**Background**
We sell workshop equipment by catalogue to small machine shops and training labs. Many of them want help with loading machines and moving parts between trays, but have no room for a fenced robot. We need a six-axis collaborative robot arm, bench mounted, with an electric two-finger gripper. It will be set up by the customer's own staff.

**Goals**
- Carry 5 kg at the tool face, at a reach of 850 mm.
- Turn every axis at 180°/s, and a full turn either way from its middle position.
- Return to a taught point within ±0.2 mm.
- Grip parts up to 100 mm wide and 1.5 kg.
- Hold its load when the power fails or the stop button is pressed.
- Let a technician change a faulty drive or sensor on site with hand tools, with the arm still on its bench.

**Constraints**
- 3,000 arms a year, at a works cost under €7,000 with gripper.
- No more than 21 kg with gripper, so that two people can lift it into place.
- Work beside people, to ISO 10218-1 and ISO/TS 15066.
- IP54, in air of 0 to 50 °C.
- Our existing cabinet supplies 48 V for motors (12 A, or 25 A for a few seconds) and a separate 48 V, 1 A control feed, with a two-wire data bus, all in one 9.6 mm cable. A stop cuts both feeds. Usual draw is to be 200 W.
- Our bench plates have four M8 threads on a 132 mm circle and two 8 mm pins on a 120 mm circle.
- The tool face follows ISO 9409-1-50-4-M6, so that customers can fit other tools.

# The design

**What the stretched arm asks of its joints**

1. I set the upper arm at 425 mm and the forearm at 392.25 mm between axes. With the last wrist's offset of 94.65 mm level, a tool pointing down would reach 425 + 392 + 95 = 912 mm from the shoulder axis; the shoulder's limit of 75° from upright leaves 897 mm. The tool face itself can get 943 mm away, so I size the shoulder there. The payload alone takes 5 × 9.81 × 0.943 = 46 N·m. With arm and gripper I estimate 106 N·m, still to be measured.

2. At the elbow the payload alone takes 5 × 9.81 × 0.518 = 25 N·m, and at the first wrist 5 × 9.81 × 0.125 = 6 N·m. This suggests two joint sizes: three large ones, rated 108 N·m with 150 at peak, and three small ones, rated 11 with 28 at peak. One size throughout would be cheaper to stock, but the large gear weighs 0.96 kg more than the small one. Three of them at the wrists would add about 2.9 × 9.81 × 0.82 = 23 N·m at the shoulder, which has 2 to spare. Six tailored sizes would triple the tooling, against the cost target.

**No play, but a hole through the middle**

3. ±0.2 mm at 850 mm is 0.8 arcminutes. A planetary gear with 3 arcminutes of play would let the tool move 0.74 mm. I therefore buy hollow strain wave gears, sizes 25 and 14, with their crossed roller bearings. Their ratio is 101 at the output.

4. Each gear is driven by a frameless motor on a hollow shaft. The large motor gives 1.5 × 101 × 0.75 = 114 N·m at the joint, so the gear's limit of 108 sets the rating. That takes 11.9 A in the motor. At 180°/s it runs at 3,030 rpm and generates 0.12 × 317 = 38 V, which leaves room under 48 V.

5. The wave generator overhangs its bearings, so their seats are bored to H6. The gear has 0.06 mm of float on the radius, and centres itself on the turning shaft while its screws are tightened.

6. An optical disc reads the motor. A hollow axle, pressed into the output flange, brings the output's angle back to a ring magnet beside the drive board, so the arm knows its pose at power-up. The controller must remember which of its two turns a joint is in.

**Stopping without breaking the gear**

7. A pin dropped into a rigid wheel would stop the rotor dead, and the arm's inertia would hit the gear. Here the star wheel slips between oiled bronze washers. In a large joint, 2 × 0.1 × 400 N × 18.5 mm gives 1.5 N·m, or 151 at the joint. That is above the 106 to be held. But when the arm drives the brake, gear friction adds: at 75% efficiency the gear sees 151 / 0.75 = 201 N·m, above its repeated peak of 157, and a small one 25 / 0.75 = 33 N·m, above its 28. Their maker must allow this for emergency stops, or the slip torque must fall. Shims of 0.1 to 0.6 mm correct for friction.

8. A spring drops the pin and a solenoid lifts it. Six solenoids at their full 9.6 W would need 58 W, more than the control feed gives. They pull in one after another and are held at 0.6 W.

**Wires that survive a full turn each way**

9. With drives in the cabinet, ten wires for each joint would put 60 through the first axle. A drive board in every joint leaves five: two for motor power, one for control power and two for the bus. They twist loosely through bores of 18.9 and 7.7 mm, so no slip rings are needed.

10. The board lies on an aluminium plate under the joint's cap. Three pillars of the end shield carry this plate and lead its heat to the housing. The plate also carries the brake's solenoid and pin. If only the board's fastenings held it, a board change would free the pin and the arm could fall, so two M2 screws of its own, sunk in it, hold it to two pillars, and the pin's spring presses it onto the third.

**Stiff links from stock tube**

11. The links are drawn 6061 tubes, 88.9 × 3.175 and 76.2 × 2.11 mm, bonded to their ends. Cast links would need long cores and more machining. The thinnest place is the forearm's bored end, with a 1.85 mm wall. At the elbow's peak it sees 150,000 × 38.1 / 299,000 = 19 MPa. The lock screw's hole about triples that to 57, against some 95 MPa for 6061-T6 in fatigue.

**Screws where no driver reaches**

12. Gear and motor block the way to the joining faces from inside. Hexagon screws therefore stand ready in one face, ten M4 or eight M3. Their heads pass through keyholes in the other, which is turned 9 to 12° and tightened from the side with a thin spanner. At a large joint's output, friction must carry 150 / 0.051 = 2.9 kN, which at a coefficient of 0.15 needs 2 kN from each M4. One screw stands 3° out of step, so a flange fits one way only, and a radial M3 screw keeps it from turning back.

**People, dust and splashes**

13. Contact force is judged from motor current. A torque sensor in each joint would be more sensitive, but the cost target rules out six of them.

14. A PTFE ring and a rubber ring cover each row of screws. Foam gaskets seal the caps, and lip seals keep grease in the gears.

15. The gripper is bought. It opens to 110 mm and presses with 40 N at each finger. A 1.5 kg part at rest needs a friction of only 14.7 / 80 = 0.18.

**How the pieces are made**

- Foot, housings and elbow bend: A356, gravity die cast round sand cores, because the hollows widen, bend or branch behind their openings. Seats and threads are machined. Milling these pieces from solid would waste most of the metal.
- Caps: injection moulded PC-ABS, with scallops that let a driver reach the screws.
- End shields, tube ends and tool flange: turned and milled 6061. Output flanges: 7075.
- Motor shafts, brake collars and encoder hubs: turned C45 with close bores and seats.
- Brake wheels, friction washers and inner plates: blanked from sheet or strip. The plates are then counterbored and tapped.
- Gaskets, thermal pads and tool board insulator: die cut.
- Hollow axles: stainless tube. Slide rings: turned PTFE. Flat rings: moulded rubber. Boards: FR4, reflowed.
- Bought: gears, motors, bearings, seals, springs, solenoids, encoders, connectors, screws and gripper.

**Assembly and service**

1. Bond the stator into its housing and the rotor to its shaft. Fit bearings, shaft, preload spring and end shield.
2. Press on the brake collar, stack the brake, measure its slip, choose the shim and press on the encoder hub.
3. From the other end fit seal, gear and output flange with its axle.
4. Add encoder disc, plate with solenoid and read head, the plate's screws, pad and board, then the magnet on its bush.
5. Bond the tubes to their ends and set the lock screws.
6. Build up from the foot. At each face twist, lock, tighten and cover, threading the wires as the arm grows.
7. Close the caps, fit the gripper, calibrate, and test brakes and payload.

For service, three screws free a cap. With its plugs, posts and screws undone, the board lifts off over the magnet, and the plate stays on its pillars.

**Check against the brief**

- 5 kg at 850 mm: to be tested. The estimate is 106 of 108 N·m at full stretch, so the margin is thin, and a heat run must confirm it.
- 180°/s: not shown. It takes 3,030 of the motors' 3,100 rpm at 48 V, and the base cable loses 2.5% of that voltage at 12 A. The motor's curve must show the speed under load, or a faster winding is needed. Three large joints at rated torque and full speed would draw 3 × 9.4 = 28 A, so the controller must limit such moves.
- Full turn either way: missed at the elbow and the shoulder. Beyond about 160° the elbow brings the wrist onto the shoulder, and the bench is in the way of the upper arm; only software prevents either collision. A hand could be crushed there, so safety-rated functions of the controller limit the elbow to 145° either way from straight, and the shoulder to 75° from upright. At 145° the wrist's axis is 248 mm from the shoulder's, against 145 mm at 160°, which leaves a hand about the 100 mm that ISO 13854 asks. At 75° the upper arm's tube clears the bench by 125 + 26 - 43 = 108 mm, and a tool pointing down still reaches 866 mm at bench height. Under the shoulder's housing there are only 67 mm, and a tool turned inward can close the gap at the elbow; there the contact force must protect. That the controller carries both limits at the rating ISO 10218-1 asks is to be proved. The other four axes can turn fully where the arm's pose leaves room. Question to the buyer: will less than a full turn do at these two?
- ±0.2 mm: to be tested.
- Gripping: width met with 110 mm. Holding 1.5 kg in motion is to be tested.
- Load further out: the wrists allow about 3.5 kg at the fingers, less than at the tool face.
- Holding without power: to be tested on every joint; by calculation a large brake holds 151 against 106 N·m. Its wheel may turn a quarter turn before it meets the pin, which is 0.9° at the joint. From shoulder and elbow together, the stretched tool can sink 23 mm before the pins catch it, and further while the brakes slip. A hand may be under it, so safety is missed here: each large brake needs a second pin, half a pitch of the star from the first. That halves both drops, the first to about 12 mm, for three more solenoids on the control feed; the slip and the force on a hand are to be tested. The four places where the pin could stand lie at or close beside the read head and the drive board's sockets, so that board must be laid out anew, with a switch and a socket for the second solenoid. The gripper's lead screw locks itself.
- Brake release: the solenoid can't pull a loaded pin. The motor must first take the load. Without power, someone clamped must be freed by pushing the arm against its slipping brake, with about (201 + 106) / 0.943 = 326 N at the stretched tool; to be tested. At the elbow it takes 722 N, too much to count on, so a reserve supply that lets the motors take the load must be worked out.
- Service on site: met for boards, though a new board's angle chip must be calibrated. The plate's own screws keep the brake pin in place meanwhile. Missed for read heads: a head sits under the plate, which takes the brake pin with it, so the arm must be propped first. To rule out a fall, the plate must have an opening through which the head is fitted from above. In a large joint this would run into the window under the pins of the board's socket J1, so a new place for that socket and a holder for the head must be worked out. A motor needs its joint taken out; whether the buyer counts it as a drive is to be asked.
- Mass: not shown. 19 of the 21 kg is an estimate; the pieces must be summed and an arm weighed.
- Cabinet: the 9.6 mm cable fits the gland; the draw on the 1 A control feed is to be tested. Question to the buyer: can the cabinet absorb braking energy?
- IP54, 0 to 50 °C and 200 W: to be tested.
- ISO 10218-1 and ISO/TS 15066: to be tested, above all the contact force judged from current. At 180°/s the stretched tool moves at 3.14 × 0.943 = 3 m/s, too fast for contact under ISO/TS 15066, so a safety-rated speed limit must be worked out.
- Bench and tool faces: met in pattern and nominal sizes, with circles of 132, 120 and 50 mm; the fits are to be gauged. Setting up is to be tried with a customer's staff.
- Cost: not costed; quotes must show it to be under €7,000 before release. Two joint sizes, castings, stock tube and current sensing serve it.

The model that follows doesn't yet have the second brake pins or the plate's opening for the read head. Both hold up its release, and so does the proof of the safety-rated limits, as each keeps someone from being crushed.

design.py (build123d, millimetres) builds the pieces and their assembly, and ends with product, the parts list, where each made piece names the folder of its shop programs. Its other words: bodies: what moves as one, the first standing still; joins: how the copies of a body hold; joints: a tree, each at 0 in the pose drawn; stops: copies that meet at the end of a range; loops: pins that close a linkage; couples: gears, screws, belts and cables; springs: their two ends; order: each copy with the way it comes from, and how far; show: about six seconds of the product at work; stands: false if it is held, hung or bolted down; mounted: what a wall, door or bench holds; yearly: how many are made in a year; spec: the ratings, loads, sizes and flows of such a product; drives: what moves each axis; tools: tool points with their payload; harnesses: wires and cables with their ends, holds and runs, cut to length; tolerances: datums, sizes and fits that matter, by piece. Part 1 of 3:

FILE: design.py
"""Six-axis collaborative arm, 5 kg payload and 850 mm reach, with a two-finger gripper."""
import math
from functools import cache
from types import SimpleNamespace as Sizes

from build123d import *

# ---------------------------------------------------------------- axes
SHOULDER_HEIGHT = 125
UPPER_ARM, FOREARM = 425, 392.25
UPPER_OFFSET, WRIST_OFFSET = 135.85, 109.15  # beside axis 1
WRIST_STEP, TOOL_STEP = 94.65, 82.3
ELBOW_STEP = UPPER_OFFSET + WRIST_STEP - WRIST_OFFSET
POSE = (58, -68, -115, -81, 97, -125)  # as the controller counts: axes 2 and 4 read -90 with the arm upright
TRAVEL, SPEED, RATIO, PAYLOAD = 360, 180, 101, 5

# ---------------------------------------------------------------- sizes that all joints share
PITCH = {2: 0.4, 3: 0.5, 4: 0.7, 5: 0.8, 6: 1, 8: 1, 10: 1, 16: 1.5}  # M8, M10 and M16 are fine threads
CLEAR = {2: 2.4, 3: 3.4, 4: 4.5, 5: 5.5, 6: 6.6}
HEAD = {2: (3.8, 1.5), 3: (5.5, 2.5), 4: (7, 3), 5: (8.5, 4), 6: (10, 5)}  # ISO 4762: diameter, key
HEXAGON = {3: (5.5, 2, 6, 0.5), 4: (7, 2.8, 8, 0.8)}  # ISO 4017: flats, height; captive washer: diameter, thickness
LEAD_IN, EDGE_BREAK = 0.5, 0.3
SLIP, CENTRING, BOND = 0.04, 0.005, 0.04  # on the radius: pilots, the gear's own, bonded seats
GEAR_FLOAT = 0.06  # on the radius: the gear centres itself on the wave generator, which the bearings' seats may put 0.047 off the housing's axis
SEAM_SLOPE, HOUSING_WALL, CAST_FILLET = 13, 3.5, 2
CAP_WALL, CAP_LIP, CAP_WELL, SEALING_WASHER = 2.2, 2.5, 3.2, 0.5
CAP_PADS, CAP_PAD_LEAN = ((158, 16, 7), (195, 14, 10)), 11  # on a wrist's cap: angle, width, height
POST_SEAT = (3.3, 1.2, 2)  # half collars in a cap that locate it on its posts: radius, wall, height
GASKET, GASKET_SQUEEZE, GASKET_WIDTH = 3, 1, 3.2  # closed-cell foam, self-adhesive on the housing's side
FLAT_RING, SLIDE_RING = 1.4, 1.1  # walls
RING_BEAD = (1.4, 0.7)  # reaches in over the slide ring and carries the flat ring's lip: overhang, height
RING_LIP, LIP_ROOT, LIP_SQUEEZE = 1.55, 1.2, 0.4  # the lip, 60 Shore A, leans outward at 45 degrees and bends against the middle of the face opposite with under 20 N
PILLAR, PILLAR_WIDTH, PILLAR_DEPTH, DOWEL, DOWEL_ASIDE, DOWEL_SUNK = 13.5, 18, 8, (3, 8), 5.2, 5.5
STANDOFF_FLATS, STUD, LONG_STUD, STUD_THREAD, SHIELD_THREAD = 5.5, 6, 10, 7, 8.5
LONG_POST, LARGE_POST, SMALL_POST, REAR_POST = 30, 25, 15, 12
PLATE, PAD, SPACER, SPACER_D, BOARD = 3.04, 0.5, 0.4, 6, 1.6  # steel spacers bear the board's screws and leave the pad a fifth of squeeze
PLATE_SCREW = Sizes(thread=2, length=6, seat=0.9, tapped=6)  # sunk under the pad; holds the plate, and so the brake pin, while the board is off
WHEEL, FRICTION_WASHER, BRAKE_SHIM, SHIM_RANGE = 1.8, 0.46, 0.3, (0.1, 0.6)  # the shims make up for a friction of 0.12 to 0.08
PULLER_GROOVE = (1.3, 0.7, 1.2)  # in the encoder hub: width, depth, land above it
SOLENOID_D, SOLENOID_LENGTH, SOLENOID_THREAD, SOLENOID_OHMS, PLUNGER_D = 14, 17, 10, 15, 5
PIN_D, PIN_STROKE, PIN_COLLAR, PIN_GUIDE_D, PIN_GUIDED = 4, 2.3, (8.8, 2), 4.2, 1.8  # collar: diameter, height; guided: in the end shield when pulled in
READ_HEAD, READ_HEAD_SCREWS, READ_HEAD_HOLE, READ_GAP, DISC = (9, 15, 3.5), 11, 6, 1, 0.6
TIE_HOLE_D, TIE_BRIDGE, SHIELD_LIP, SEAL_STOP = 3, 2.2, 1, 1
GREASE_WAY, GREASE_THREAD, GUIDE_WALL = 2.5, 6, 0.5
MAGNET_HEIGHT, SPRING_BITE = 6, 0.12  # the magnet gives 44 mT or more at the angle sensor all the way round
BUSH_FLANGE, BUSH_PLAY = 0.8, 0.1
ROTOR_RECESS_D = 52
WIRE_BUSH = Sizes(skirt=3.3, crown=1.7, mouth=1.5, play=0.02)  # on the axle, above it, radius of its mouth
BUSH_SCREW = Sizes(thread=2, length=3, tip_d=0.5, hole_d=1, seat_d=1.6, below=1.6, angle=150)  # its cone sits in a countersunk hole so far below the axle's end

# Twist-lock faces: hexagon screws stand in a port; their heads pass the keyholes of a flange, which is then turned home.
# The gap takes an open spanner 4 thick. The flat ring over it is moulded under its seat by its stretch
LARGE_FACE = Sizes(r=57.5, circle=51, screws=10, thread=4, length=12, tapped=9, pilot=45, spigot=4, rim=3.5, lip=1.5, gap=5.5, hub=45, keyhole=8.7, twist=9, slide=55.1, stretch=0.6, align=180)
NECK_FACE = Sizes(**{**vars(LARGE_FACE), "r": 49, "circle": 42.5, "pilot": 36.5, "hub": 36.5, "twist": 11, "slide": 46.6, "align": 108})
SMALL_FACE = Sizes(r=37.5, circle=32, screws=8, thread=3, length=8, tapped=6, pilot=27.5, spigot=4, rim=2.5, lip=1.2, gap=5, hub=27.3, keyhole=6.9, twist=12, slide=35.3, stretch=0.4, align=90)
ODD_SCREW = 3  # degrees by which one screw of a face stands out of step, so that the flange goes on one way only
# A radial alignment screw, at the face's angle align, enters a notch in the spigot, short of its floor, and keeps the flange from turning back.
ALIGN = Sizes(below=2.6, length=8, engaged=3, tapped=6, notch=3.1, notch_centre=2)
CAST_PORT = Sizes(flange=6, boss_width=9, boss_depth=13, fillet=1.5)  # in foot and elbow bend, each thread has a boss behind a thin flange


def module(**sizes):
    """A joint module. Its origin is where its axis meets the side port's; +Z is the cap, +X the port. Round sizes are radii unless named _d."""
    s = Sizes(**sizes)
    s.rim_top = -s.out + s.face.rim
    s.end = s.rim_top + s.face.gap
    s.grease_z = s.rim_top + 1.7
    s.gear_seat = s.gear + GEAR_FLOAT
    s.shoulder = s.spline_face + s.gear_length
    s.seal_floor = s.shoulder + s.seal_width
    s.front_bearing = s.seal_floor + SEAL_STOP
    s.floor = s.front_bearing + s.bearing_width
    s.pocket_floor = s.floor + 1.5
    s.stack_z = s.floor + s.stack_rise
    s.boss_top = min(s.floor, s.stack_z)  # the front bearing's boss stays under the head that bores the stator's seat
    s.rotor_seat = s.stack_z + s.rotor_recess
    s.rotor_seat_top = s.stack_z + s.stack - s.rotor_recess
    s.winding_top = s.stack_z + s.stack + s.end_turns
    s.winding_floor = s.floor - s.trough - s.winding_groove
    s.winding_roof = s.winding_top + 1
    s.shield_foot = s.winding_roof - s.winding_groove
    s.deck = s.shield_foot + s.shield_spigot
    s.shield_top = s.deck + s.shield
    s.preload_z = s.shield_top - SHIELD_LIP - s.preload_spring.height
    s.rear_bearing = s.preload_z - s.bearing_width
    s.brake_seat = s.shield_top + 1.3
    s.wheel_z = s.brake_seat + FRICTION_WASHER
    s.shim_z = s.wheel_z + WHEEL + FRICTION_WASHER
    s.brake_spring_z = s.shim_z + BRAKE_SHIM
    s.hub_z = s.brake_spring_z + s.brake_spring.height
    s.plate_z = s.shield_top + PILLAR
    s.disc_z = s.plate_z - READ_HEAD[2] - READ_GAP - DISC
    s.shaft_top = s.plate_z - 1.5
    s.board_z = s.plate_z + PLATE + SPACER
    s.board_top = s.board_z + BOARD
    s.axle_foot = -s.out - s.face.spigot + 1
    s.magnet_z = s.board_z - 0.2
    s.axle_step = s.magnet_z - 0.4
    s.axle_top = s.magnet_z + MAGNET_HEIGHT + WIRE_BUSH.skirt
    return s


_large = dict(
    name="Large", face=LARGE_FACE, port=LARGE_FACE, r=58, out=70, side=UPPER_OFFSET - 70, seam=47,
    cap_top=68, crown=44, crown_slope=3, post_circle=48, posts=((0, LONG_POST), (120, LARGE_POST), (240, LARGE_POST)),  # posts: angle, length
    dome=((0, 0), (0.09, 0.3), (0.21, 0.6), (0.38, 0.83), (0.65, 0.96), (1, 1)),  # from the cap's lip to its crown: share of the way in, share of the way up
    # size 25 hat-type strain wave gear
    gear_size=25, gear=55, gear_length=34, spline_face=-62, spline=42.5, spline_width=12, teeth=31.5, brim=3, outer_ring=19, cam_bore=14.5,
    gear_circle=51, gear_screws=12, gear_screw=30, output_circle=38.5, output_screws=16, output_screw=25, output_seat=-68, grease_circle=24,
    # motor, shaft and axle
    stator=42.5, stator_bore=31.5, rotor_bore=18, stack=23, stack_rise=-1, trough=5, end_turns=5.5, sleeve=46.5, lead_circle=37, lead_hole_d=8,
    winding_groove=2.5, rotor_recess=5,  # depths: the end windings reach into housing and end shield, and the rotor's hub clears the bearings
    shaft=15, shaft_bore=12, shaft_shoulder=16.6, shaft_collar=20, bearing=21, bearing_width=7, seal_section=3.5, seal_width=4,
    shield_spigot=3, shield=3.5, axle_d=22, axle_bore=9.46, magnet=13.5, magnet_bore=10.5,
    # press fits, on the radius; at their loosest the wave generator holds 30 N m and the encoder hub 900 N
    cam_press=0.018, hub_press=0.025, axle_press=0.018, shield_press=0.017,
    # wave springs: on the bearings against the gear's 120 N of thrust, and on an oiled brake (friction 0.1) of 1.5 N m, 151 N m at the joint
    waves=4, wave_wall=3.4, slip_torque=1.5,
    preload_spring=Sizes(turns=2, strip=0.46, free=3.51, height=2.44, newtons=232), brake_spring=Sizes(turns=3, strip=0.46, free=3.97, height=2.74, newtons=400),
    # brake, encoder and board
    collar=16, friction=21, shim=22.5, arms=4, arm_width=8, pin_circle=32, disc=26, head_circle=28.5, board=52, notch=(22, 43, 14),  # notch: angle, root, width
    sockets=dict(J1=(7, -22), J2=(21, 17), J3=(-23, -30), J4=(-14, 32), J5=(30, -27), J6=(36, -18), J7=(32, 16), J8=(-6, -22)),
    windows=dict(J1=(0, 0, 11, 6), J2=(0, 0, 11, 6), J3=(0, 0, 16, 6), J8=(-0.5, 0, 5, 7)),  # windows: x and y from the socket, length, width
    rated=108, peak=150)
LARGE = module(**_large)
ELBOW = module(**{**_large, "port": NECK_FACE})
SMALL = module(
    name="Small", face=SMALL_FACE, port=SMALL_FACE, r=38, out=52.5, side=WRIST_STEP - 52.5, seam=30.5,
    cap_top=48, crown=6, crown_slope=0, post_circle=28.5, posts=((60, SMALL_POST), (180, REAR_POST), (300, SMALL_POST)),
    dome=((0, 0), (0.04, 0.33), (0.13, 0.6), (0.27, 0.79), (0.49, 0.92), (0.74, 0.98), (1, 1)),
    # size 14 hat-type strain wave gear
    gear_size=14, gear=35, gear_length=23.5, spline_face=-46, spline=25, spline_width=6.5, teeth=18, brim=2.5, outer_ring=12.5, cam_bore=7,
    gear_circle=32, gear_screws=8, gear_screw=20, output_circle=22, output_screws=8, output_screw=16, output_seat=-51, grease_circle=14,
    # motor, shaft and axle
    stator=25, stator_bore=17.5, rotor_bore=10, stack=8, stack_rise=2, trough=4, end_turns=4, sleeve=28.5, lead_circle=22.2, lead_hole_d=4,
    winding_groove=0, rotor_recess=0,
    shaft=7.5, shaft_bore=5.3, shaft_shoulder=8.8, shaft_collar=11.5, bearing=12, bearing_width=5, seal_section=3, seal_width=3,
    shield_spigot=2, shield=2.5, axle_d=9.4, axle_bore=3.87, magnet=6.5, magnet_bore=4.5,
    # press fits, on the radius; at their loosest the wave generator holds 7 N m and the encoder hub 700 N
    cam_press=0.014, hub_press=0.014, axle_press=0.012, shield_press=0.013,
    # wave springs: on the bearings against the gear's 40 N of thrust, and on an oiled brake (friction 0.1) of 0.25 N m, 25 N m at the joint
    waves=3, wave_wall=2.4, slip_torque=0.25,
    preload_spring=Sizes(turns=1, strip=0.3, free=3.56, height=1.57, newtons=67), brake_spring=Sizes(turns=2, strip=0.38, free=3.04, height=2.16, newtons=120),
    # brake, encoder and board
    collar=8.5, friction=12, shim=12, arms=3, arm_width=4, pin_circle=19.5, disc=14.3, head_circle=17, board=32.5, notch=(-5, 25, 8.5),
    sockets=dict(J1=(19.4, 3.6), J2=(19.4, -3.6), J3=(-17, -18.3), J4=(-11.5, 23), J5=(7.5, -18.5), J6=(12.3, 3.8), J7=(12.7, -3.5)),
    windows=dict(J1=(0.4, -3.6, 4.4, 13.4), J3=(0, -0.4, 8.6, 4.4)),
    rated=11, peak=28)
STAND_ANGLES, SHIELD_ANGLES = (60, 180, 300), (86, 206, 326)  # the end shield's pillars and its screws
PIN_ANGLE, LEAD_ANGLE, HEAD_ANGLE = 90, 270, 315

# ---------------------------------------------------------------- foot, links and tool
FOOT_D, FOOT_HEIGHT, FOOT_BAND, FOOT_LEDGE = 149, SHOULDER_HEIGHT - LARGE.out, 6, 12
FOOT_WALL, FOOT_FLOOR, FOOT_FILLET = 5, 6, 3
FOOT_SPOT_D, FOOT_SPOT_AT = 8, LARGE_FACE.r - LARGE_FACE.pilot - 0.2  # the alignment hole starts on a spot face in the cone, so far beyond the pilot
BOLT_CIRCLE, BOLT_HOLE_D, SCALLOP_D = 66, 8.5, 16
FOOT_PIN_CIRCLE, FOOT_PIN_ANGLES, FOOT_PIN_D, FOOT_PIN_DEPTH = 60, (90, 270), 8, 10
EARTH_AT, EARTH_BOSS_D, EARTH_SEAT, EARTH_LUG = (0, 28), 14, 7, 1
GLAND_X, GLAND_Z, GLAND_THREAD, GLAND_TAPPED, GLAND_LENGTH, CABLE_D = 66, 16, 16, 9, 20, 9.6
GLAND_SEAT_D, GLAND_BOSS_D = 28, 35  # the seat takes the socket spanner that tightens the gland
UPPER_TUBE = Sizes(d=88.9, wall=3.175, seat=41.6, socket=25)
FOREARM_TUBE = Sizes(d=76.2, wall=2.11, seat=36.25, socket=22)
SHOULDER_END = Sizes(face=LARGE_FACE, tube=UPPER_TUBE, length=36, flare=20, lock_turn=0)  # flare: radius of the hollow curve that runs out into the tube
ELBOW_END = Sizes(face=NECK_FACE, tube=UPPER_TUBE, length=16, flare=0, lock_turn=180)
WRIST_END = Sizes(face=SMALL_FACE, tube=FOREARM_TUBE, length=9, flare=0, lock_turn=0)
SPIGOT_WALL, GLUE_GAP, LOCK_SCREW_AT, LOCK_HOLE_D = 4, 0.06, 8, 3.2
LIP_LAND = 0.5  # a tube end's collar stands so far beyond its flange, as a housing does, and the flat ring's lip lands well inside its edge
BEND_FACE, BEND_REACH, BEND_WALL = ELBOW_STEP - LARGE.out, 74, HOUSING_WALL
BEND_SWELL = (1, 1.025, 1.04, 1.02, 1)  # of its back, over an ellipse
UPPER_TUBE.length = UPPER_ARM - 2 * LARGE.side - SHOULDER_END.length - ELBOW_END.length
FOREARM_TUBE.length = FOREARM - BEND_REACH - SMALL.side - WRIST_END.length
UPPER_TUBE.locks = (LOCK_SCREW_AT, UPPER_TUBE.length - LOCK_SCREW_AT)
FOREARM_TUBE.locks = (LOCK_SCREW_AT, FOREARM_TUBE.length - LOCK_SCREW_AT)
# Tool face to ISO 9409-1-50-4-M6
TOOL = Sizes(length=TOOL_STEP - SMALL.out, register=31.5, register_length=6.5, recess=15.75, recess_depth=6, circle=25, thread=6, tapped=9.5, pin_d=6, pin_depth=7,
             ledge=-13, well=19, well_floor=-9, board=26.5, board_screws=22.5, board_tapped=7, insulator=0.5, sockets=dict(J1=(0, 0), J2=(-9, 12.5)),
             socket_x=33, socket_z=-20.5, socket_flat=16, socket_thread=8)
GRIPPER = Sizes(plate=32, plate_thickness=13, screw_seat=8, pivot_z=34, ear=(21.05, 27), spigot=(10, 5), neck=13, link=55, link_width=8, link_thickness=12, spread=7,
                lever_at=(7, 86), link_at=(19, 76), pad=5.5, shut=0.1, stroke=110, cable_z=60,  # shut, stroke: least and greatest gap between the fingers
                rows=((18, 36, 28), (26, 42, 34), (48, 42, 34), (66, 43, 34), (84, 52, 34), (98, 54, 32), (112, 36, 26)))  # body: z, width, depth
GRIPPER.swing = [math.degrees(math.asin((gap / 2 + GRIPPER.pad - GRIPPER.lever_at[0]) / GRIPPER.link)) for gap in (GRIPPER.shut, GRIPPER.stroke)]


# ---------------------------------------------------------------- features
def polar(r, angle, z=0.0):
    return r * math.cos(math.radians(angle)), r * math.sin(math.radians(angle)), z


def circle_angles(count):
    """Angles of a screw circle that straddles the X axis."""
    return [(k + 0.5) * 360 / count for k in range(count)]


def face_angles(face):
    return [angle + ODD_SCREW * (k == 0) for k, angle in enumerate(circle_angles(face.screws))]


def around(r, angles, z=0.0, flip=False):
    return [Rot(0, 0, a) * Pos(r, 0, z) * Rot(180 * flip, 0, 0) for a in angles]


def chamfered(corners):
    """The points of an outline whose corners are (r, z) or (r, z, chamfer)."""
    points = []
    for before, here, after in zip([corners[-1], *corners], corners, [*corners[1:], corners[0]]):
        if len(here) == 2:
            points.append(here)
            continue
        for other in (before, after):
            part = here[2] / math.dist(here[:2], other[:2])
            points.append((here[0] + (other[0] - here[0]) * part, here[1] + (other[1] - here[1]) * part))
    return points


def half_section(corners):
    with BuildSketch(Plane.XZ) as sketch:
        with BuildLine():
            Polyline(*chamfered(corners), close=True)
        make_face()
    return sketch.sketch


def ring_section(inner, outer, z0, z1):
    return [(inner, z0), (outer, z0), (outer, z1), (inner, z1)]


def turned(corners):
    with BuildPart() as piece:
        revolve(half_section(corners), Axis.Z)
    return piece.part


UP, DOWN = (Align.CENTER, Align.CENTER, Align.MIN), (Align.CENTER, Align.CENTER, Align.MAX)


def bore(d, depth):
    Cylinder(d / 2, depth, align=DOWN, mode=Mode.SUBTRACT)


def drill_depth(thread, tapped):
    return tapped + 1.6 * PITCH[thread]


def tapped_hole(thread, tapped):
    bore(thread, tapped)
    bore(thread - PITCH[thread], drill_depth(thread, tapped))


def pilot_depth(face):
    return face.spigot + 0.5


def alignment_place(face, beyond_pilot):
    return Rot(0, 0, face.align) * Pos(face.pilot + beyond_pilot, 0, -ALIGN.below) * Rot(0, 90, 0)


def twist_lock_port(face, place):
    """Pilot bore and threads of a port that looks along +Z of place."""
    depth = pilot_depth(face)
    pilot = turned([(0, -depth), (face.pilot, -depth), (face.pilot, -LEAD_IN), (face.pilot + 2 * LEAD_IN, LEAD_IN), (0, LEAD_IN)])
    add(place * pilot, mode=Mode.SUBTRACT)
    with Locations(*[place * spot for spot in around(face.circle, face_angles(face))]):
        tapped_hole(face.thread, face.tapped)
    clear, outside = CLEAR[3] / 2, face.r - face.pilot
    alignment_hole = turned([(0, -ALIGN.tapped - 1), (1.5, -ALIGN.tapped - 1), (1.5, 0), (clear, 0.12), (clear, outside), (0, outside)])
    add(place * alignment_place(face, ALIGN.tapped) * alignment_hole, mode=Mode.SUBTRACT)


def radial_slots(r, angles, width, z=0.0):
    """Slots that start on a circle and run outward."""
    with BuildSketch(Plane.XY.offset(z)) as slots:
        with Locations(*around(r + 10, angles)):
            SlotCenterToCenter(20, width)
    return slots.sketch


def thread_bosses(face):
    """What a core leaves standing behind a port's threads; each boss runs out to the wall."""
    with BuildPart() as bosses:
        extrude(radial_slots(face.circle, face_angles(face), CAST_PORT.boss_width), -CAST_PORT.boss_depth)
        fillet(bosses.edges().group_by(Axis.Z)[0], CAST_FILLET)
    return bosses.part


def keyhole_tracks(face, z):
    with BuildSketch(Plane.XY.offset(z)) as tracks:
        for angle in face_angles(face):
            with BuildLine(mode=Mode.PRIVATE):
                track = CenterArc((0, 0), face.circle, angle, face.twist)
            SlotArc(track, CLEAR[face.thread])
            with Locations(polar(face.circle, angle + face.twist)):
                Circle(face.keyhole / 2)
    return tracks.sketch


def alignment_notch(face, z):
    with BuildSketch(Plane.XY.offset(z)) as notch:
        with Locations(*around(face.pilot, [face.align])):
            SlotCenterToCenter(2 * ALIGN.notch_centre, ALIGN.notch)
    return notch.sketch


def slanted(z, slope):
    return Plane(Pos(0, 0, z) * Rot(0, -slope, 0))


def hoop(r, z, slope):
    """A circle of radius r, seen along Z, on a plane that rises toward +X."""
    return Face(Wire([Edge.make_ellipse(r / math.cos(math.radians(slope)), r, slanted(z, slope))]))


def side_port(s):
    return Pos(s.side, 0, 0) * Rot(0, 90, 0)


# ---------------------------------------------------------------- housings and caps
def branch(s, steps=48):
    """The side branch, which flows out of the barrel and ends in the round port."""
    turns = [a - 0.22 * math.sin(2 * a) for a in (2 * math.pi * k / steps - math.pi / 2 for k in range(steps))]

    def closed(points):
        return Wire([Edge.make_spline(points, periodic=True, parameters=list(range(steps + 1)))])

    def blend(a, t):
        y, z = s.port.r * math.cos(a), s.port.r * math.sin(a)
        wide = min(s.port.r + 4, s.r - 0.5) * math.cos(a)
        root = Vector(math.sqrt((s.r - 0.4) ** 2 - wide ** 2), wide, tall * math.sin(a) * (1 + fullness) / (1 + fullness * math.sin(a) ** 2))
        crease = Vector(math.sqrt((s.r + 0.3) ** 2 - y ** 2), y, z)
        return root * (1 - t) ** 2 + crease * 2 * t * (1 - t) + Vector(s.side, y, z) * t ** 2

    fullness, tall = 0.6 if s.port is s.face else 0.1, min(-s.end - 1, s.r + 3)
    loops = [closed([blend(a, t / 4) for a in turns]) for t in range(5)]
    heart = closed([(-5, 10 * math.cos(a), 10 * math.sin(a)) for a in turns])
    return Solid(Shell([*Shell.make_loft(loops).faces(), *Shell.make_loft([heart, loops[0]], ruled=True).faces(), Face(heart), Face(loops[-1])]))


def cored_room(s):
    """What stays as cast inside a housing: board room, pockets round the motor sleeve, cable way to the port"""
    gear_wall = min(s.r + 0.5, s.side - pilot_depth(s.port) - 0.1)
    with BuildPart() as room:
        with Locations((0, 0, s.pocket_floor)):
            Cylinder(s.r - HOUSING_WALL, s.cap_top - s.pocket_floor, align=UP, rotation=(0, 0, 180))
        fillet(room.edges().sort_by(Axis.Z)[0], CAST_FILLET)
        with BuildSketch(Plane.YZ):
            Circle(s.port.pilot - 2)
        extrude(amount=s.side + 5)
        with BuildSketch(Plane.XZ) as sleeve:
            Polygon((0, s.end), (gear_wall, s.end), (gear_wall, s.pocket_floor), (s.sleeve, s.pocket_floor), (s.sleeve, s.deck), (0, s.deck), align=None)
            fillet(sleeve.vertices().sort_by_distance((s.sleeve, s.pocket_floor))[0], CAST_FILLET)
        revolve(axis=Axis.Z, mode=Mode.SUBTRACT)
        with Locations(*around(s.post_circle + 3, SHIELD_ANGLES, s.deck)):
            Box(14, 9, s.deck - s.floor, align=DOWN, mode=Mode.SUBTRACT)
    return room.part


def cored_trough(s):
    """Thins the floor round the front bearing's boss; the motor's end winding dips into it"""
    with BuildPart() as trough:
        with BuildSketch(Plane.XZ) as section:
            Polygon(*ring_section(s.bearing + HOUSING_WALL, s.stator - 1.5, s.floor - s.trough, s.boss_top + 2), align=None)
            fillet(section.vertices().group_by(Axis.Y)[0], CAST_FILLET)
        revolve(axis=Axis.Z)
    return trough.part


def winding_groove(s):
    """Radii of the grooves in housing and end shield that take the motor's end windings"""
    return s.stator_bore - 2.5, s.stator - 1.5


def housing_bores(s):
    """Gear seat, seal seat, bearing seat and stator seat, from the output end up."""
    seal, step = s.shaft + s.seal_section, [(s.stator - 1.5, z) for z in sorted({s.boss_top, s.stack_z})]
    return [(0, s.end), (s.gear_seat + LEAD_IN, s.end), (s.gear_seat, s.end + LEAD_IN), (s.gear_seat, s.shoulder), (seal, s.shoulder, LEAD_IN),
            (seal, s.seal_floor), (seal - SEAL_STOP, s.seal_floor), (seal - SEAL_STOP, s.front_bearing),
            (s.bearing, s.front_bearing), (s.bearing, s.boss_top, LEAD_IN), *step,
            (s.stator, s.stack_z), (s.stator, s.deck - LEAD_IN), (s.stator + LEAD_IN, s.deck), (0, s.deck)]


def make_housing(s):
    with BuildPart() as housing:
        with Locations((0, 0, s.end)):
            Cylinder(s.r, s.cap_top - s.end, align=UP, rotation=(0, 0, 180))
        add(branch(s))
        split(bisect_by=slanted(s.seam, SEAM_SLOPE), keep=Keep.BOTTOM)
        add([cored_room(s), cored_trough(s)], mode=Mode.SUBTRACT)
        revolve(half_section(housing_bores(s)), Axis.Z, mode=Mode.SUBTRACT)
        if s.winding_groove:
            revolve(half_section(ring_section(*winding_groove(s), s.winding_floor, s.stack_z)), Axis.Z, mode=Mode.SUBTRACT)
        twist_lock_port(s.port, side_port(s))
        with Locations(*around(s.gear_circle, circle_angles(s.gear_screws), s.shoulder, flip=True)):
            tapped_hole(s.face.thread, s.face.tapped + 0.2)
        with Locations(*around(s.post_circle, SHIELD_ANGLES, s.deck)):
            tapped_hole(3, SHIELD_THREAD)
    return housing.part


def cap_rim(s):
    return s.seam + (GASKET - GASKET_SQUEEZE) / math.cos(math.radians(SEAM_SLOPE))


def cap_dome(s, wall=0.0):
    """The cap above its lip, or with a wall the room inside it."""
    foot, r = cap_rim(s) + (-0.5 if wall else 1), s.r - 0.6 - wall
    crown, top = s.crown - wall / 4, s.cap_top - wall
    with BuildPart() as dome:
        loft([hoop(r + (crown - r) * inward, foot + (top - foot) * up, SEAM_SLOPE + (s.crown_slope - SEAM_SLOPE) * up) for inward, up in s.dome])
    return dome.part


def post_tops(s, above=0.0):
    return [Rot(0, 0, angle) * Pos(s.post_circle, 0, s.board_top + length + above) for angle, length in s.posts]


def screw_wells(s, r, above):
    """Scallops over the posts, open toward the rim."""
    with BuildPart() as wells:
        with BuildSketch(*map(Plane, post_tops(s, above))):
            SlotCenterPoint((5, 0), (0, 0), 2 * r)
        extrude(amount=14, taper=-2)
    return wells.part


def cap_pad(s, angle, width, height):
    """A shallow pad that rises from the lip, beside the screw at the back of a wrist's cap."""
    foot, r = cap_rim(s) + 1, s.r + 0.1
    with BuildPart() as pad:
        loft([hoop(r, foot, SEAM_SLOPE), hoop(r - height * math.tan(math.radians(CAP_PAD_LEAN)), foot + height, SEAM_SLOPE)])
        with BuildSketch(Plane.YZ.rotated((0, 0, angle))):
            Trapezoid(width, s.cap_top, 88, align=(Align.CENTER, Align.MIN))
        extrude(amount=2 * s.r, mode=Mode.INTERSECT)
    return pad.part


def cap_outside(s):
    with BuildPart() as outside:
        loft([hoop(s.r + 0.3, cap_rim(s), SEAM_SLOPE), hoop(s.r + 0.27, cap_rim(s) + CAP_LIP, SEAM_SLOPE)])
        add(cap_dome(s))
        if s is SMALL:
            add([cap_pad(s, *pad) for pad in CAP_PADS])
        add(screw_wells(s, CAP_WELL, CAP_WALL), mode=Mode.SUBTRACT)
        with Locations(*post_tops(s, CAP_WALL)):
            bore(CLEAR[3], CAP_WALL)
    return outside.part


def cap_inside(s):
    r, wall, height = POST_SEAT
    with BuildPart() as post_seat:
        revolve(half_section([(r, 0), (r + 0.05, -height, 0.4), (r + wall - 0.05, -height), (r + wall, 0)]), Axis.Z, 180)
    with BuildPart() as inside:
        add(cap_dome(s, CAP_WALL))
        add(screw_wells(s, CAP_WELL + 1.8, 0), mode=Mode.SUBTRACT)
        with Locations(*post_tops(s)):
            add(post_seat.part, rotation=(0, 0, 90), mode=Mode.SUBTRACT)
    return inside.part


def make_cap(s):
    with BuildPart() as cap:
        add(cap_outside(s))
        add(cap_inside(s), mode=Mode.SUBTRACT)
    return cap.part


def make_cap_gasket(s):
    stretch = 1 / math.cos(math.radians(SEAM_SLOPE))
    with BuildPart() as gasket:
        with BuildSketch():
            Ellipse(s.r * stretch, s.r)
            Ellipse((s.r - GASKET_WIDTH) * stretch, s.r - GASKET_WIDTH, mode=Mode.SUBTRACT)
        extrude(amount=GASKET)
    return gasket.part


def lip_root(face):
    return face.rim + face.gap + LIP_SQUEEZE - RING_LIP


def flat_ring_section(face):
    """As moulded; on its seat the whole section stands further out by the stretch."""
    inner, root, (overhang, bead) = face.r - 1 - face.stretch, lip_root(face), RING_BEAD
    outer, heel, tip = inner + FLAT_RING, inner - overhang, root + RING_LIP
    return [(inner, face.lip), (outer, face.lip), (outer, root), (heel + LIP_ROOT, root), (heel + RING_LIP + LIP_ROOT / 2, tip - LIP_ROOT / 2), (heel + RING_LIP, tip),
            (heel, root), (heel, root - bead), (inner, root - bead)]


def make_flat_ring(face):
    return turned(flat_ring_section(face))


def slide_ring_section(face):
    """Lies round the screws' heads and bears the flat ring's bead."""
    return ring_section(face.slide, face.slide + SLIDE_RING, face.rim, lip_root(face) - RING_BEAD[1])


SLIDE_RING_SLIT = 1.6


def make_slide_ring(face):
    with BuildPart() as ring:
        revolve(half_section(slide_ring_section(face)), Axis.Z)
        with Locations((-face.r, 0, face.rim)):
            Box(10, SLIDE_RING_SLIT, face.gap, align=UP, mode=Mode.SUBTRACT)
    return ring.part


# ---------------------------------------------------------------- made pieces inside a module
def flange_rim(face, z):
    """Spigot and keyhole rim of a twist-lock flange whose seating face lies at z."""
    spigot = face.pilot - SLIP
    return [(spigot, z - face.spigot, LEAD_IN), (spigot, z), (face.r, z, 0.2), (face.r, z + face.lip), (face.r - 1, z + face.lip),
            (face.r - 1, z + face.rim), (face.hub, z + face.rim)]


def output_flange_section(s):
    f, axle, seal = s.face, s.axle_d / 2, s.shaft - 1 + s.seal_section
    seal_floor = s.spline_face - s.seal_width - 0.5
    return [(s.axle_bore, -s.out - f.spigot, LEAD_IN), *flange_rim(f, -s.out), (f.hub, s.spline_face + 2, LEAD_IN), (s.spline, s.spline_face + 2, LEAD_IN),
            (s.spline, s.spline_face), (seal, s.spline_face, LEAD_IN), (seal, seal_floor), (axle, seal_floor, 0.3), (axle, s.axle_foot), (s.axle_bore, s.axle_foot)]


def grease_port(s):
    return Pos(s.face.hub, 0, s.grease_z) * Rot(0, 90, 0)


def flange_relief(s):
    """Radii of the pocket that lightens the spigot between the axle's hub and the screws' heads."""
    return s.axle_d / 2 + 4, s.output_circle - HEAD[s.face.thread][0] / 2 - 2


def make_output_flange(s):
    f = s.face
    with BuildPart() as flange:
        revolve(half_section(output_flange_section(s)), Axis.Z)
        revolve(half_section(ring_section(*flange_relief(s), -s.out - f.spigot, -s.out)), Axis.Z, mode=Mode.SUBTRACT)
        extrude(keyhole_tracks(f, -s.out), f.rim, dir=(0, 0, 1), mode=Mode.SUBTRACT)
        extrude(alignment_notch(f, -s.out), f.spigot, dir=(0, 0, -1), mode=Mode.SUBTRACT)
        with Locations(*around(s.output_circle, circle_angles(s.output_screws), s.output_seat)):
            Hole(CLEAR[f.thread] / 2)
            bore(HEAD[f.thread][0] + 1, 10)
        with Locations(grease_port(s)):
            bore(3, GREASE_THREAD)
            bore(GREASE_WAY, f.hub - s.grease_circle)
        with Locations((s.grease_circle, 0, s.spline_face)):
            bore(GREASE_WAY + 1, s.spline_face - s.grease_z + 1.5)
    return flange.part


def motor_shaft_section(s):
    tip, cam_top = s.spline_face - s.seal_width, s.spline_face + s.spline_width
    seat, hub_seat, journal, rear = s.cam_bore + s.cam_press, s.cam_bore + s.hub_press, s.shaft + 0.005, s.rear_bearing + s.bearing_width - 0.2
    collar_z = max(s.rotor_seat - 2, s.floor + 1)
    return [(s.shaft_bore, tip), (s.shaft - 1, tip, 0.4), (s.shaft - 1, s.spline_face + 0.5), (seat, s.spline_face + 0.5, 0.3), (seat, cam_top), (journal, cam_top, 0.2),
            (journal, s.floor), (s.shaft_shoulder, s.floor), (s.shaft_shoulder, collar_z), (s.shaft_collar, collar_z), (s.shaft_collar, s.rotor_seat),
            (s.rotor_bore - BOND, s.rotor_seat), (s.rotor_bore - BOND, s.rotor_seat_top, LEAD_IN), (s.shaft_shoulder, s.rotor_seat_top), (s.shaft_shoulder, s.rear_bearing),
            (journal, s.rear_bearing), (journal, rear, 0.2), (hub_seat, rear), (hub_seat, s.shaft_top, LEAD_IN), (s.shaft_bore, s.shaft_top)]


def make_motor_shaft(s):
    return turned(motor_shaft_section(s))


def hollow_axle_section(s):
    """Pressed into the output flange; magnet and wire bush slide onto its other end."""
    outer, seat, inner = s.axle_d / 2 + s.axle_press, s.magnet_bore - SLIP, s.axle_bore
    return [(inner, s.axle_foot, 0.2), (outer, s.axle_foot, 0.3), (outer, s.axle_step), (seat, s.axle_step), (seat, s.axle_top, 0.1), (inner, s.axle_top, 0.1)]


def bush_screw_place(s, out=0.0):
    """On the axis of the wire bush's screw, so far outside the axle's skin."""
    return Pos(s.magnet_bore - SLIP + out, 0, s.axle_top - BUSH_SCREW.below) * Rot(0, 90, 0)


def make_hollow_axle(s):
    with BuildPart() as axle:
        revolve(half_section(hollow_axle_section(s)), Axis.Z)
        with Locations(bush_screw_place(s)):
            CounterSinkHole(BUSH_SCREW.hole_d / 2, BUSH_SCREW.seat_d / 2, depth=2, counter_sink_angle=90)
    return axle.part


def make_axle_bush(s):
    """Steadies the axle under its magnet. Its bond to the inner plate cures on the axle, which lines it up."""
    inner, outer = s.axle_d / 2 + s.axle_press + BUSH_PLAY, s.magnet + 0.5 - BUSH_PLAY
    return turned([(inner, -BUSH_FLANGE, BUSH_FLANGE), (outer + 1.5, -BUSH_FLANGE), (outer + 1.5, 0), (outer, 0), (outer, PLATE - 0.5, 0.3), (inner, PLATE - 0.5)])


def wire_bush_section(s):
    seat, outer = s.magnet_bore - SLIP + WIRE_BUSH.play, s.magnet + 0.3
    foot, top = s.axle_top - WIRE_BUSH.skirt, s.axle_top + WIRE_BUSH.crown
    return [(s.axle_bore, s.axle_top), (seat, s.axle_top), (seat, foot, 0.2), (outer, foot), (outer, top, LEAD_IN), (s.axle_bore, top)]


def make_wire_bush(s):
    """Carries the encoder's magnet, and keeps the wires off the axle's edge with a rounded mouth.
    With its screw undone both come off, and the joint can be taken apart; the screw's cone brings them back to the same angle."""
    with BuildPart() as bush:
        with BuildSketch(Plane.XZ) as section:
            Polygon(*chamfered(wire_bush_section(s)), align=None)
            fillet(section.vertices().sort_by_distance(wire_bush_section(s)[-1])[0], WIRE_BUSH.mouth)
        revolve(axis=Axis.Z)
        with Locations(bush_screw_place(s, 4)):
            bore(BUSH_SCREW.thread, 5)
    return bush.part


def end_shield_section(s):
    lip, spigot, boss, rim = s.shield_top - SHIELD_LIP, s.stator + s.shield_press, s.bearing + 3, s.board - PILLAR_DEPTH
    return [(s.bearing, s.rear_bearing, LEAD_IN), (boss, s.rear_bearing, LEAD_IN), (boss, s.shield_foot), (spigot, s.shield_foot, 0.3), (spigot, s.deck),
            (s.board, s.deck, 0.3), (s.board, s.plate_z, 0.3), (rim, s.plate_z, 0.3), (rim, s.shield_top), (s.collar + 1, s.shield_top), (s.collar + 1, lip), (s.bearing, lip)]


def shield_flat(s):
    """The flat that lets the wires pass from the port to the board."""
    return s.stator + 1.5


def dowel_spots(s):
    return [tuple((place * Pos(0, DOWEL_ASIDE)).position)[:2] for place in around(s.post_circle, STAND_ANGLES[:2])]


def plate_screw_spots(s):
    """On the dowels' two pillars, across from the dowels; the brake pin's spring presses the plate onto the third"""
    return [tuple((place * Pos(0, -DOWEL_ASIDE)).position)[:2] for place in around(s.post_circle, STAND_ANGLES[:2])]


def guide_stop_d(s):
    return s.lead_hole_d - 2 * GUIDE_WALL + 0.2


def make_end_shield(s):
    """Its screws draw its spigot into a light press fit, so the rear bearing has no float. Its three pillars carry the inner plate, and lead the board's heat to the housing."""
    with BuildPart() as shield:
        revolve(half_section(end_shield_section(s)), Axis.Z)
        if s.winding_groove:
            revolve(half_section(ring_section(*winding_groove(s), s.shield_foot, s.winding_roof)), Axis.Z, mode=Mode.SUBTRACT)
        with BuildSketch(Plane.XY.offset(s.shield_top)):
            Circle(s.board + 1)
            with Locations(*around(s.post_circle, STAND_ANGLES)):
                Rectangle(2 * PILLAR_DEPTH, PILLAR_WIDTH, mode=Mode.SUBTRACT)
        extrude(amount=PILLAR, mode=Mode.SUBTRACT)
        split(bisect_by=Plane.YZ.offset(shield_flat(s)), keep=Keep.BOTTOM)
        with Locations(*around(s.post_circle, SHIELD_ANGLES, s.shield_top)):
            Hole(CLEAR[3] / 2)
        with Locations(*around(s.post_circle, STAND_ANGLES, s.plate_z)):
            tapped_hole(3, STUD)
        with Locations(*[(*at, s.plate_z) for at in dowel_spots(s)]):
            bore(DOWEL[0] - 0.02, DOWEL_SUNK)
            bore(DOWEL[0] - 0.2, DOWEL_SUNK + 1)
        with Locations(*[(*at, s.plate_z) for at in plate_screw_spots(s)]):
            tapped_hole(PLATE_SCREW.thread, PLATE_SCREW.tapped)
        with Locations(polar(s.pin_circle, PIN_ANGLE, s.shield_top)):
            Hole(PIN_GUIDE_D / 2)
        with Locations(polar(s.lead_circle, LEAD_ANGLE, s.shield_top)):
            Hole(guide_stop_d(s) / 2)
            bore(s.lead_hole_d, s.shield_top - s.winding_roof - SHIELD_LIP)
    return shield.part


def brake_collar_section(s):
    foot, seat = s.rear_bearing + s.bearing_width, s.brake_seat
    return [(s.cam_bore, foot, 0.3), (s.collar, foot), (s.collar, seat - 0.8), (s.friction, seat - 0.8), (s.friction, seat),
            (s.collar, seat), (s.collar, s.hub_z, 0.3), (s.cam_bore, s.hub_z)]


def make_brake_collar(s):
    return turned(brake_collar_section(s))


def make_brake_wheel(s):
    """A star whose arms pass the brake pin's nose and strike its collar; it slips between its oiled friction washers and so brakes the motor.
    At full speed the collar sinks 1.1 between two arms, and in a wrist right through the wheel."""
    with BuildPart() as wheel:
        with BuildSketch() as star:
            Circle(s.friction + 0.5)
            with PolarLocations(0, s.arms, PIN_ANGLE + 180 / s.arms):
                Rectangle(s.pin_circle, s.arm_width, align=(Align.MIN, Align.CENTER))
            Circle(s.pin_circle - PIN_D / 2 - 0.4, mode=Mode.INTERSECT)
            fillet(star.vertices().filter_by(lambda v: abs(v.Y) > 0.1), 1)
            Circle(s.collar + 0.1, mode=Mode.SUBTRACT)
        extrude(amount=WHEEL)
    return wheel.part


def make_friction_washer(s):
    return turned(ring_section(s.collar + 0.1, s.friction, 0, FRICTION_WASHER))


def make_brake_shim(s):
    return turned(ring_section(s.collar + 0.05, s.shim, 0, BRAKE_SHIM))


def puller_groove(s):
    """Its floor's radius, and the heights of its flanks."""
    width, depth, land = PULLER_GROOVE
    return s.collar + 1.5 - depth, s.shaft_top - land - width, s.shaft_top - land


def encoder_hub_section(s):
    """Its skirt centres the brake's wave spring and clears the thickest shim."""
    skirt, rim, boss = s.shim_z + SHIM_RANGE[1] + 0.3, s.bearing + 0.8, s.collar + 1.5 - BOND
    floor, low, high = puller_groove(s)
    return [(s.cam_bore, s.hub_z, 0.3), (s.bearing, s.hub_z), (s.bearing, skirt), (rim, skirt), (rim, s.disc_z), (boss, s.disc_z),
            (boss, low), (floor, low), (floor, high), (boss, high), (boss, s.shaft_top, 0.3), (s.cam_bore, s.shaft_top)]


def make_encoder_hub(s):
    return turned(encoder_hub_section(s))


def deck_holes(s):
    """Holes that inner plate, pad and board share, as (x, y, diameter): for the magnet, the read head's pilot and the pillars' screws."""
    holes = [(0, 0, 2 * s.magnet + 1), (*polar(s.head_circle, HEAD_ANGLE)[:2], READ_HEAD_HOLE)]
    return holes + [(*polar(s.post_circle, angle)[:2], CLEAR[3]) for angle in STAND_ANGLES]


def plate_posts(s):
    """Cap posts that screw into the inner plate; the others go through it into the pillars."""
    return [polar(s.post_circle, angle)[:2] for angle, _ in s.posts if angle not in STAND_ANGLES]


def clamp_angles(s):
    return sorted({*STAND_ANGLES, *(angle for angle, _ in s.posts)})


def pin_windows(s):
    """Openings under the board's through-hole sockets, as (x, y, length, width)."""
    return [(s.sockets[ref][0] + x, s.sockets[ref][1] + y, *size) for ref, (x, y, *size) in s.windows.items()]


def beside_notch(s, aside):
    """A place so far beyond the notch's side, where a tie holds the bus wires."""
    angle, root, width = s.notch
    return tuple((Rot(0, 0, angle) * Pos(root + 3, width / 2 + aside)).position)[:2]


def tie_hole(s):
    return beside_notch(s, TIE_BRIDGE + TIE_HOLE_D / 2)


def deck_outline(s, solenoid_d, post_d, windows, tie_room=TIE_BRIDGE + TIE_HOLE_D + 0.5):
    """Board and pad lift off over the magnet, and the plate once the magnet is off; the motor leads slip out of an open slot."""
    angle, root, width = s.notch
    with BuildSketch() as outline:
        Circle(s.board)
        with Locations(Rot(0, 0, angle) * Pos(root + 10, tie_room / 2)):
            RectangleRounded(20, width + tie_room, 2, mode=Mode.SUBTRACT)
        with Locations(Rot(0, 0, LEAD_ANGLE) * Pos(s.lead_circle + 10, 0)):
            SlotCenterToCenter(20, s.lead_hole_d + 0.6, mode=Mode.SUBTRACT)
        for x, y, d in [*deck_holes(s), (*polar(s.pin_circle, PIN_ANGLE)[:2], solenoid_d), *[(*at, post_d) for at in plate_posts(s)]]:
            with Locations((x, y)):
                Circle(d / 2, mode=Mode.SUBTRACT)
        for x, y, length, across in windows:
            with Locations((x, y)):
                RectangleRounded(length, across, 1.6, mode=Mode.SUBTRACT)
    return outline.sketch


def read_head_place(s):
    return Rot(0, 0, HEAD_ANGLE) * Pos(s.head_circle, 0, 0)


def read_head_screws(s):
    return [read_head_place(s) * Pos(0, way * READ_HEAD_SCREWS / 2) for way in (1, -1)]


def make_inner_plate(s):
    with BuildPart() as plate:
        extrude(deck_outline(s, SOLENOID_THREAD, 3, pin_windows(s), tie_room=0), PLATE)
        with Locations(tie_hole(s)):
            Hole(TIE_HOLE_D / 2)
        with Locations(*read_head_screws(s)):
            Hole(1)
        with Locations(*dowel_spots(s)):
            Hole(DOWEL[0] / 2 + 0.015)
        with Locations(*[(*at, PLATE) for at in plate_screw_spots(s)]):
            Hole(CLEAR[PLATE_SCREW.thread] / 2)
            bore(HEAD[PLATE_SCREW.thread][0] + 0.4, PLATE - PLATE_SCREW.seat)
    return plate.part


def make_thermal_pad(s):
    with BuildPart() as pad:
        extrude(deck_outline(s, SOLENOID_D + 1, CLEAR[3], pin_windows(s)), PAD)
        with BuildSketch():
            with Locations(*around(s.post_circle + 5, clamp_angles(s))):
                SlotCenterToCenter(10, SPACER_D + 1)
        extrude(amount=PAD, mode=Mode.SUBTRACT)
    return pad.part


def make_board_spacer():
    return turned(ring_section(CLEAR[3] / 2, SPACER_D / 2, 0, SPACER))


def make_drive_board(s):
    with BuildPart() as board:
        extrude(deck_outline(s, SOLENOID_D + 1, CLEAR[3], []), BOARD)
    return board.part


# ---------------------------------------------------------------- bought pieces inside a module
def make_flexspline(s):
    brim, cup = s.shoulder - s.brim, s.teeth - 0.1
    with BuildPart() as hat:
        revolve(half_section([(cup - 0.8, s.spline_face + 1), (cup, s.spline_face + 1), (cup, s.shoulder - 1.6), (s.spline + 2, s.shoulder - 1.6), (s.spline + 2, brim),
                              (s.gear - CENTRING, brim), (s.gear - CENTRING, s.shoulder, 0.3), (s.spline + 2, s.shoulder), (s.spline + 2, s.shoulder - 0.8), (cup - 0.8, s.shoulder - 0.8)]), Axis.Z)
        with Locations(*around(s.gear_circle, circle_angles(s.gear_screws), s.shoulder)):
            Hole(CLEAR[s.face.thread] / 2)
    return hat.part


def gear_screw_seat(s):
    return s.shoulder - s.brim - s.outer_ring

def make_roller_outer_ring(s):
    with BuildPart() as ring:
        revolve(half_section(ring_section(s.spline + 0.1, s.gear - 0.2, gear_screw_seat(s), s.shoulder - s.brim)), Axis.Z)
        with Locations(*around(s.gear_circle, circle_angles(s.gear_screws), s.shoulder)):
            Hole(CLEAR[s.face.thread] / 2)
    return ring.part


def make_roller_inner_ring(s):
    foot = s.spline_face + s.spline_width
    with BuildPart() as ring:
        revolve(half_section(ring_section(s.teeth + 1.5, s.spline, foot, s.shoulder - s.brim - 0.5)), Axis.Z)
        with Locations(*around(s.output_circle, circle_angles(s.output_screws), foot, flip=True)):
            bore(s.face.thread, s.face.tapped)
    return ring.part


def make_circular_spline(s):
    with BuildPart() as spline:
        revolve(half_section(ring_section(s.teeth, s.spline - CENTRING, s.spline_face, s.spline_face + s.spline_width)), Axis.Z)
        with Locations(*around(s.output_circle, circle_angles(s.output_screws), s.spline_face)):
            Hole(CLEAR[s.face.thread] / 2)
    return spline.part


def make_wave_generator(s):
    foot, top, rim = s.spline_face + 1, s.spline_face + s.spline_width, s.teeth - 1
    return turned([(s.cam_bore, foot), (rim, foot, 0.3), (rim, top, 0.3), (rim - 1.2, top), (rim - 1.2, top - 1), (rim - 4, top - 1), (rim - 4, top), (s.cam_bore, top)])


def make_stator(s):
    return turned(ring_section(s.stator_bore, s.stator - BOND, s.stack_z, s.stack_z + s.stack))


def make_end_winding(s):
    inner, outer = s.stator_bore + 0.5, s.stator - 2.3
    return turned([(inner, 0), (outer, 0), (outer, s.end_turns, 0.6), (inner, s.end_turns, 1.5)])


def make_rotor(s):
    """Magnets and back iron are as long as the stack; a large one's hub is recessed alike at both ends."""
    with BuildPart() as rotor:
        revolve(half_section(ring_section(s.rotor_bore, s.stator_bore - 0.6, s.stack_z, s.stack_z + s.stack)), Axis.Z)
        if s.rotor_recess:
            with Locations((0, 0, s.rotor_seat), (0, 0, s.stack_z + s.stack)):
                bore(ROTOR_RECESS_D, s.rotor_recess)
    return rotor.part


def race_split(s):
    return s.shaft + (s.bearing - s.shaft) / 3


def raceway(s, r):
    """The groove in which the balls run; they are drawn with the outer ring."""
    middle = s.bearing_width / 2
    return [(r, middle - 1.2), (r - 0.6, middle - 0.8), (r - 0.6, middle + 0.8), (r, middle + 1.2)]


def make_bearing_inner_ring(s):
    return turned([(s.shaft, 0, 0.3), (race_split(s), 0), *raceway(s, race_split(s)), (race_split(s), s.bearing_width), (s.shaft, s.bearing_width, 0.3)])


def make_bearing_outer_ring(s):
    inner, land, w = race_split(s) + 0.03, s.bearing - 1.5, s.bearing_width
    return turned([(inner, 0.3), (land, 0.3), (land, 0), (s.bearing, 0, 0.3), (s.bearing, w, 0.3), (land, w), (land, w - 0.3), (inner, w - 0.3), *raceway(s, inner)[::-1]])


def make_wave_spring(s, sizes):
    """Nested turns, at their work height and a little into both faces that they press."""
    thickness = sizes.turns * sizes.strip
    steps, rise, outer = 8 * s.waves, sizes.height + 2 * SPRING_BITE - thickness, s.bearing - 0.2
    heights = [rise * math.sin(math.pi * k / 8) ** 2 - SPRING_BITE for k in range(steps)]
    rims = [Edge.make_spline([polar(r, 360 * k / steps, z) for k, z in enumerate(heights)], periodic=True, parameters=list(range(steps + 1))) for r in (outer - s.wave_wall, outer)]
    with BuildPart() as spring:
        add(Solid.extrude(Face.make_surface_from_curves(*rims), (0, 0, thickness)))
    return spring.part


def make_lead_guide(s):
    """Takes the motor leads through the end shield and the inner plate, past the brake wheel."""
    r = s.lead_hole_d / 2
    return turned(ring_section(r - GUIDE_WALL, r - BOND, 0, round(s.board_z - s.winding_roof)))


def make_lip_seal(s, shaft):
    outer, w = shaft + s.seal_section, s.seal_width
    return turned([(shaft + 0.6, 0), (outer, 0, 0.3), (outer, w), (outer - 0.9, w), (outer - 0.9, 1), (shaft + 1.3, 1), (shaft + 1, w - 0.4), (shaft + 0.3, w - 0.4), (shaft - 0.15, w - 1)])


def make_encoder_disc(s):
    return turned(ring_section(s.collar + 1.5, s.disc, s.disc_z, s.disc_z + DISC))


def make_encoder_magnet(s):
    return turned(ring_section(s.magnet_bore, s.magnet, s.magnet_z, s.magnet_z + MAGNET_HEIGHT))


def make_encoder_read_head():
    with BuildPart() as head:
        with Locations((-1.5, 0)):
            Box(*READ_HEAD, align=DOWN)
        Cylinder(READ_HEAD_HOLE / 2 - SLIP, PLATE, align=UP)
        chamfer(head.edges().sort_by(Axis.Z)[-1], 0.3)
        with GridLocations(0, READ_HEAD_SCREWS, 1, 2):
            Hole(CLEAR[2] / 2)
    return head.part


PLUNGER_TOP = 9  # above the inner plate, pulled in
PIN_SPRING = LARGE.plate_z - LARGE.wheel_z - PIN_STROKE - PIN_COLLAR[1]  # its length then; the same in both sizes of joint


def make_brake_solenoid():
    guide = PLUNGER_D / 2 + 0.05
    return turned([(guide, -PLATE), (SOLENOID_THREAD / 2, -PLATE, 0.3), (SOLENOID_THREAD / 2, 0), (SOLENOID_D / 2, 0), (SOLENOID_D / 2, SOLENOID_LENGTH, LEAD_IN),
                   (1.05, SOLENOID_LENGTH), (1.05, PLUNGER_TOP), (guide, PLUNGER_TOP)])


def make_brake_pin():
    """The solenoid's plunger, with its collar pulled clear of the brake wheel. Its nose stays in the end shield, so a blow is borne at both ends.
    With the cap off, its knob releases the brake by hand."""
    r, collar, seat, pilot = PIN_D / 2, PIN_COLLAR[0] / 2, -PLATE - PIN_SPRING, -PLATE - 1.5
    tip, face, knob = -PLATE - PILLAR - PIN_GUIDED, seat - PIN_COLLAR[1], SOLENOID_LENGTH + PIN_STROKE
    return turned([(0, tip), (r, tip, 0.3), (r, face, 0.2), (collar, face), (collar, seat), (r, seat, 0.2), (r, pilot), (PLUNGER_D / 2, pilot, 0.3),
                   (PLUNGER_D / 2, PLUNGER_TOP), (1, PLUNGER_TOP), (1, knob), (r, knob), (r, knob + 1.5, 0.3), (0, knob + 1.5)])


def make_brake_pin_spring():
    """The room that the coils take"""
    return turned(ring_section(2.8, 3.1, 0, PIN_SPRING))


def make_dowel():
    r, length = DOWEL[0] / 2, DOWEL[1]
    return turned([(0, 0), (r, 0, 0.3), (r, length, 0.3), (0, length)])


def make_standoff(length, stud):
    with BuildPart() as standoff:
        with BuildSketch():
            RegularPolygon(STANDOFF_FLATS / 2, 6, major_radius=False, rotation=30)
        extrude(amount=length)
        Cylinder(1.5, stud, align=DOWN)
        with Locations((0, 0, length)):
            bore(3, STUD_THREAD)
    return standoff.part


# ---------------------------------------------------------------- foot, tubes, elbow bend and tool flange
def foot_section():
    f = LARGE_FACE
    return [(0, 0), (FOOT_D / 2, 0, LEAD_IN), (FOOT_D / 2, FOOT_BAND), (f.r, FOOT_HEIGHT - 1), (f.r, FOOT_HEIGHT, EDGE_BREAK),
            (f.pilot, FOOT_HEIGHT, LEAD_IN), (f.pilot, FOOT_HEIGHT / 2), (0, FOOT_HEIGHT / 2)]


FOOT_PORT, GLAND_SEAT = Pos(0, 0, FOOT_HEIGHT), Pos(GLAND_X, 0, GLAND_Z) * Rot(0, 90, 0)
FOOT_SPOT = FOOT_PORT * alignment_place(LARGE_FACE, FOOT_SPOT_AT)


def foot_bosses():
    """Over the pin seats, behind the gland and round the scallops"""
    with BuildPart() as bosses:
        extrude(radial_slots(FOOT_PIN_CIRCLE, FOOT_PIN_ANGLES, FOOT_PIN_D + 2 * FOOT_WALL), FOOT_PIN_DEPTH + FOOT_FLOOR)
        fillet(bosses.edges().group_by(Axis.Z)[-1], FOOT_FILLET)
        with BuildSketch(Plane.YZ.offset(GLAND_X - GLAND_TAPPED)):
            SlotCenterPoint((0, 0), (0, GLAND_Z), GLAND_BOSS_D)
        extrude(amount=FOOT_D / 4)
        fillet(bosses.edges(Select.LAST).group_by(Axis.X)[0], FOOT_FILLET)
        extrude(radial_slots(BOLT_CIRCLE, circle_angles(4), SCALLOP_D + 2 * FOOT_WALL), FOOT_HEIGHT)
    return bosses.part


def foot_room(earth_seat=EARTH_SEAT):
    """The cored hollow, whose wall follows the cone"""
    taper, ceiling = (FOOT_D / 2 - LARGE_FACE.r) / (FOOT_HEIGHT - 1 - FOOT_BAND), FOOT_HEIGHT - CAST_PORT.flange
    wall = [(FOOT_D / 2 - FOOT_WALL - taper * (z - FOOT_BAND), z) for z in (FOOT_FLOOR, ceiling)]
    with BuildPart() as room:
        with BuildSketch(Plane.XZ) as section:
            Polygon((0, FOOT_FLOOR), *wall, (0, ceiling), align=None)
            fillet(section.vertices().sort_by(Axis.X)[2:], FOOT_FILLET)
        revolve(axis=Axis.Z)
        add(foot_bosses(), mode=Mode.SUBTRACT)
        fillet(room.edges(Select.NEW), CAST_FILLET)
        add(FOOT_PORT * thread_bosses(LARGE_FACE), mode=Mode.SUBTRACT)
        fillet(room.edges(Select.NEW), CAST_PORT.fillet)
        with BuildSketch():
            with Locations(EARTH_AT):
                Circle(EARTH_BOSS_D / 2 + EARTH_SEAT)
        extrude(amount=earth_seat, taper=45, mode=Mode.SUBTRACT)
    return room.part


def make_foot():
    with BuildPart() as foot:
        revolve(half_section(foot_section()), Axis.Z)
        add(foot_room(), mode=Mode.SUBTRACT)
        extrude(radial_slots(BOLT_CIRCLE, circle_angles(4), SCALLOP_D, FOOT_LEDGE), FOOT_HEIGHT, mode=Mode.SUBTRACT)
        with Locations(*around(BOLT_CIRCLE, circle_angles(4))):
            Hole(BOLT_HOLE_D / 2)
        twist_lock_port(LARGE_FACE, FOOT_PORT)
        with Locations(FOOT_SPOT):
            Cylinder(FOOT_SPOT_D / 2, 5, align=UP, mode=Mode.SUBTRACT)
        with Locations(*around(FOOT_PIN_CIRCLE, FOOT_PIN_ANGLES, flip=True)):
            bore(FOOT_PIN_D, FOOT_PIN_DEPTH)
            bore(FOOT_PIN_D - 0.2, FOOT_PIN_DEPTH + 1)
        with Locations((*EARTH_AT, EARTH_SEAT)):
            bore(4, EARTH_SEAT)
        with Locations(GLAND_SEAT):
            Cylinder(GLAND_SEAT_D / 2, 15, align=UP, mode=Mode.SUBTRACT)
            bore(GLAND_THREAD, GLAND_TAPPED)
    return foot.part


def tube_section(t):
    outer, inner = t.d / 2, t.d / 2 - t.wall
    return [(t.seat, 0, LEAD_IN), (outer, 0), (outer, t.length), (t.seat, t.length, LEAD_IN), (t.seat, t.length - t.socket - 1),
            (inner, t.length - t.socket - 2), (inner, t.socket + 2), (t.seat, t.socket + 1)]


def lock_place(t, z):
    return Pos(0, -t.d / 2, z) * Rot(90, 0, 0)
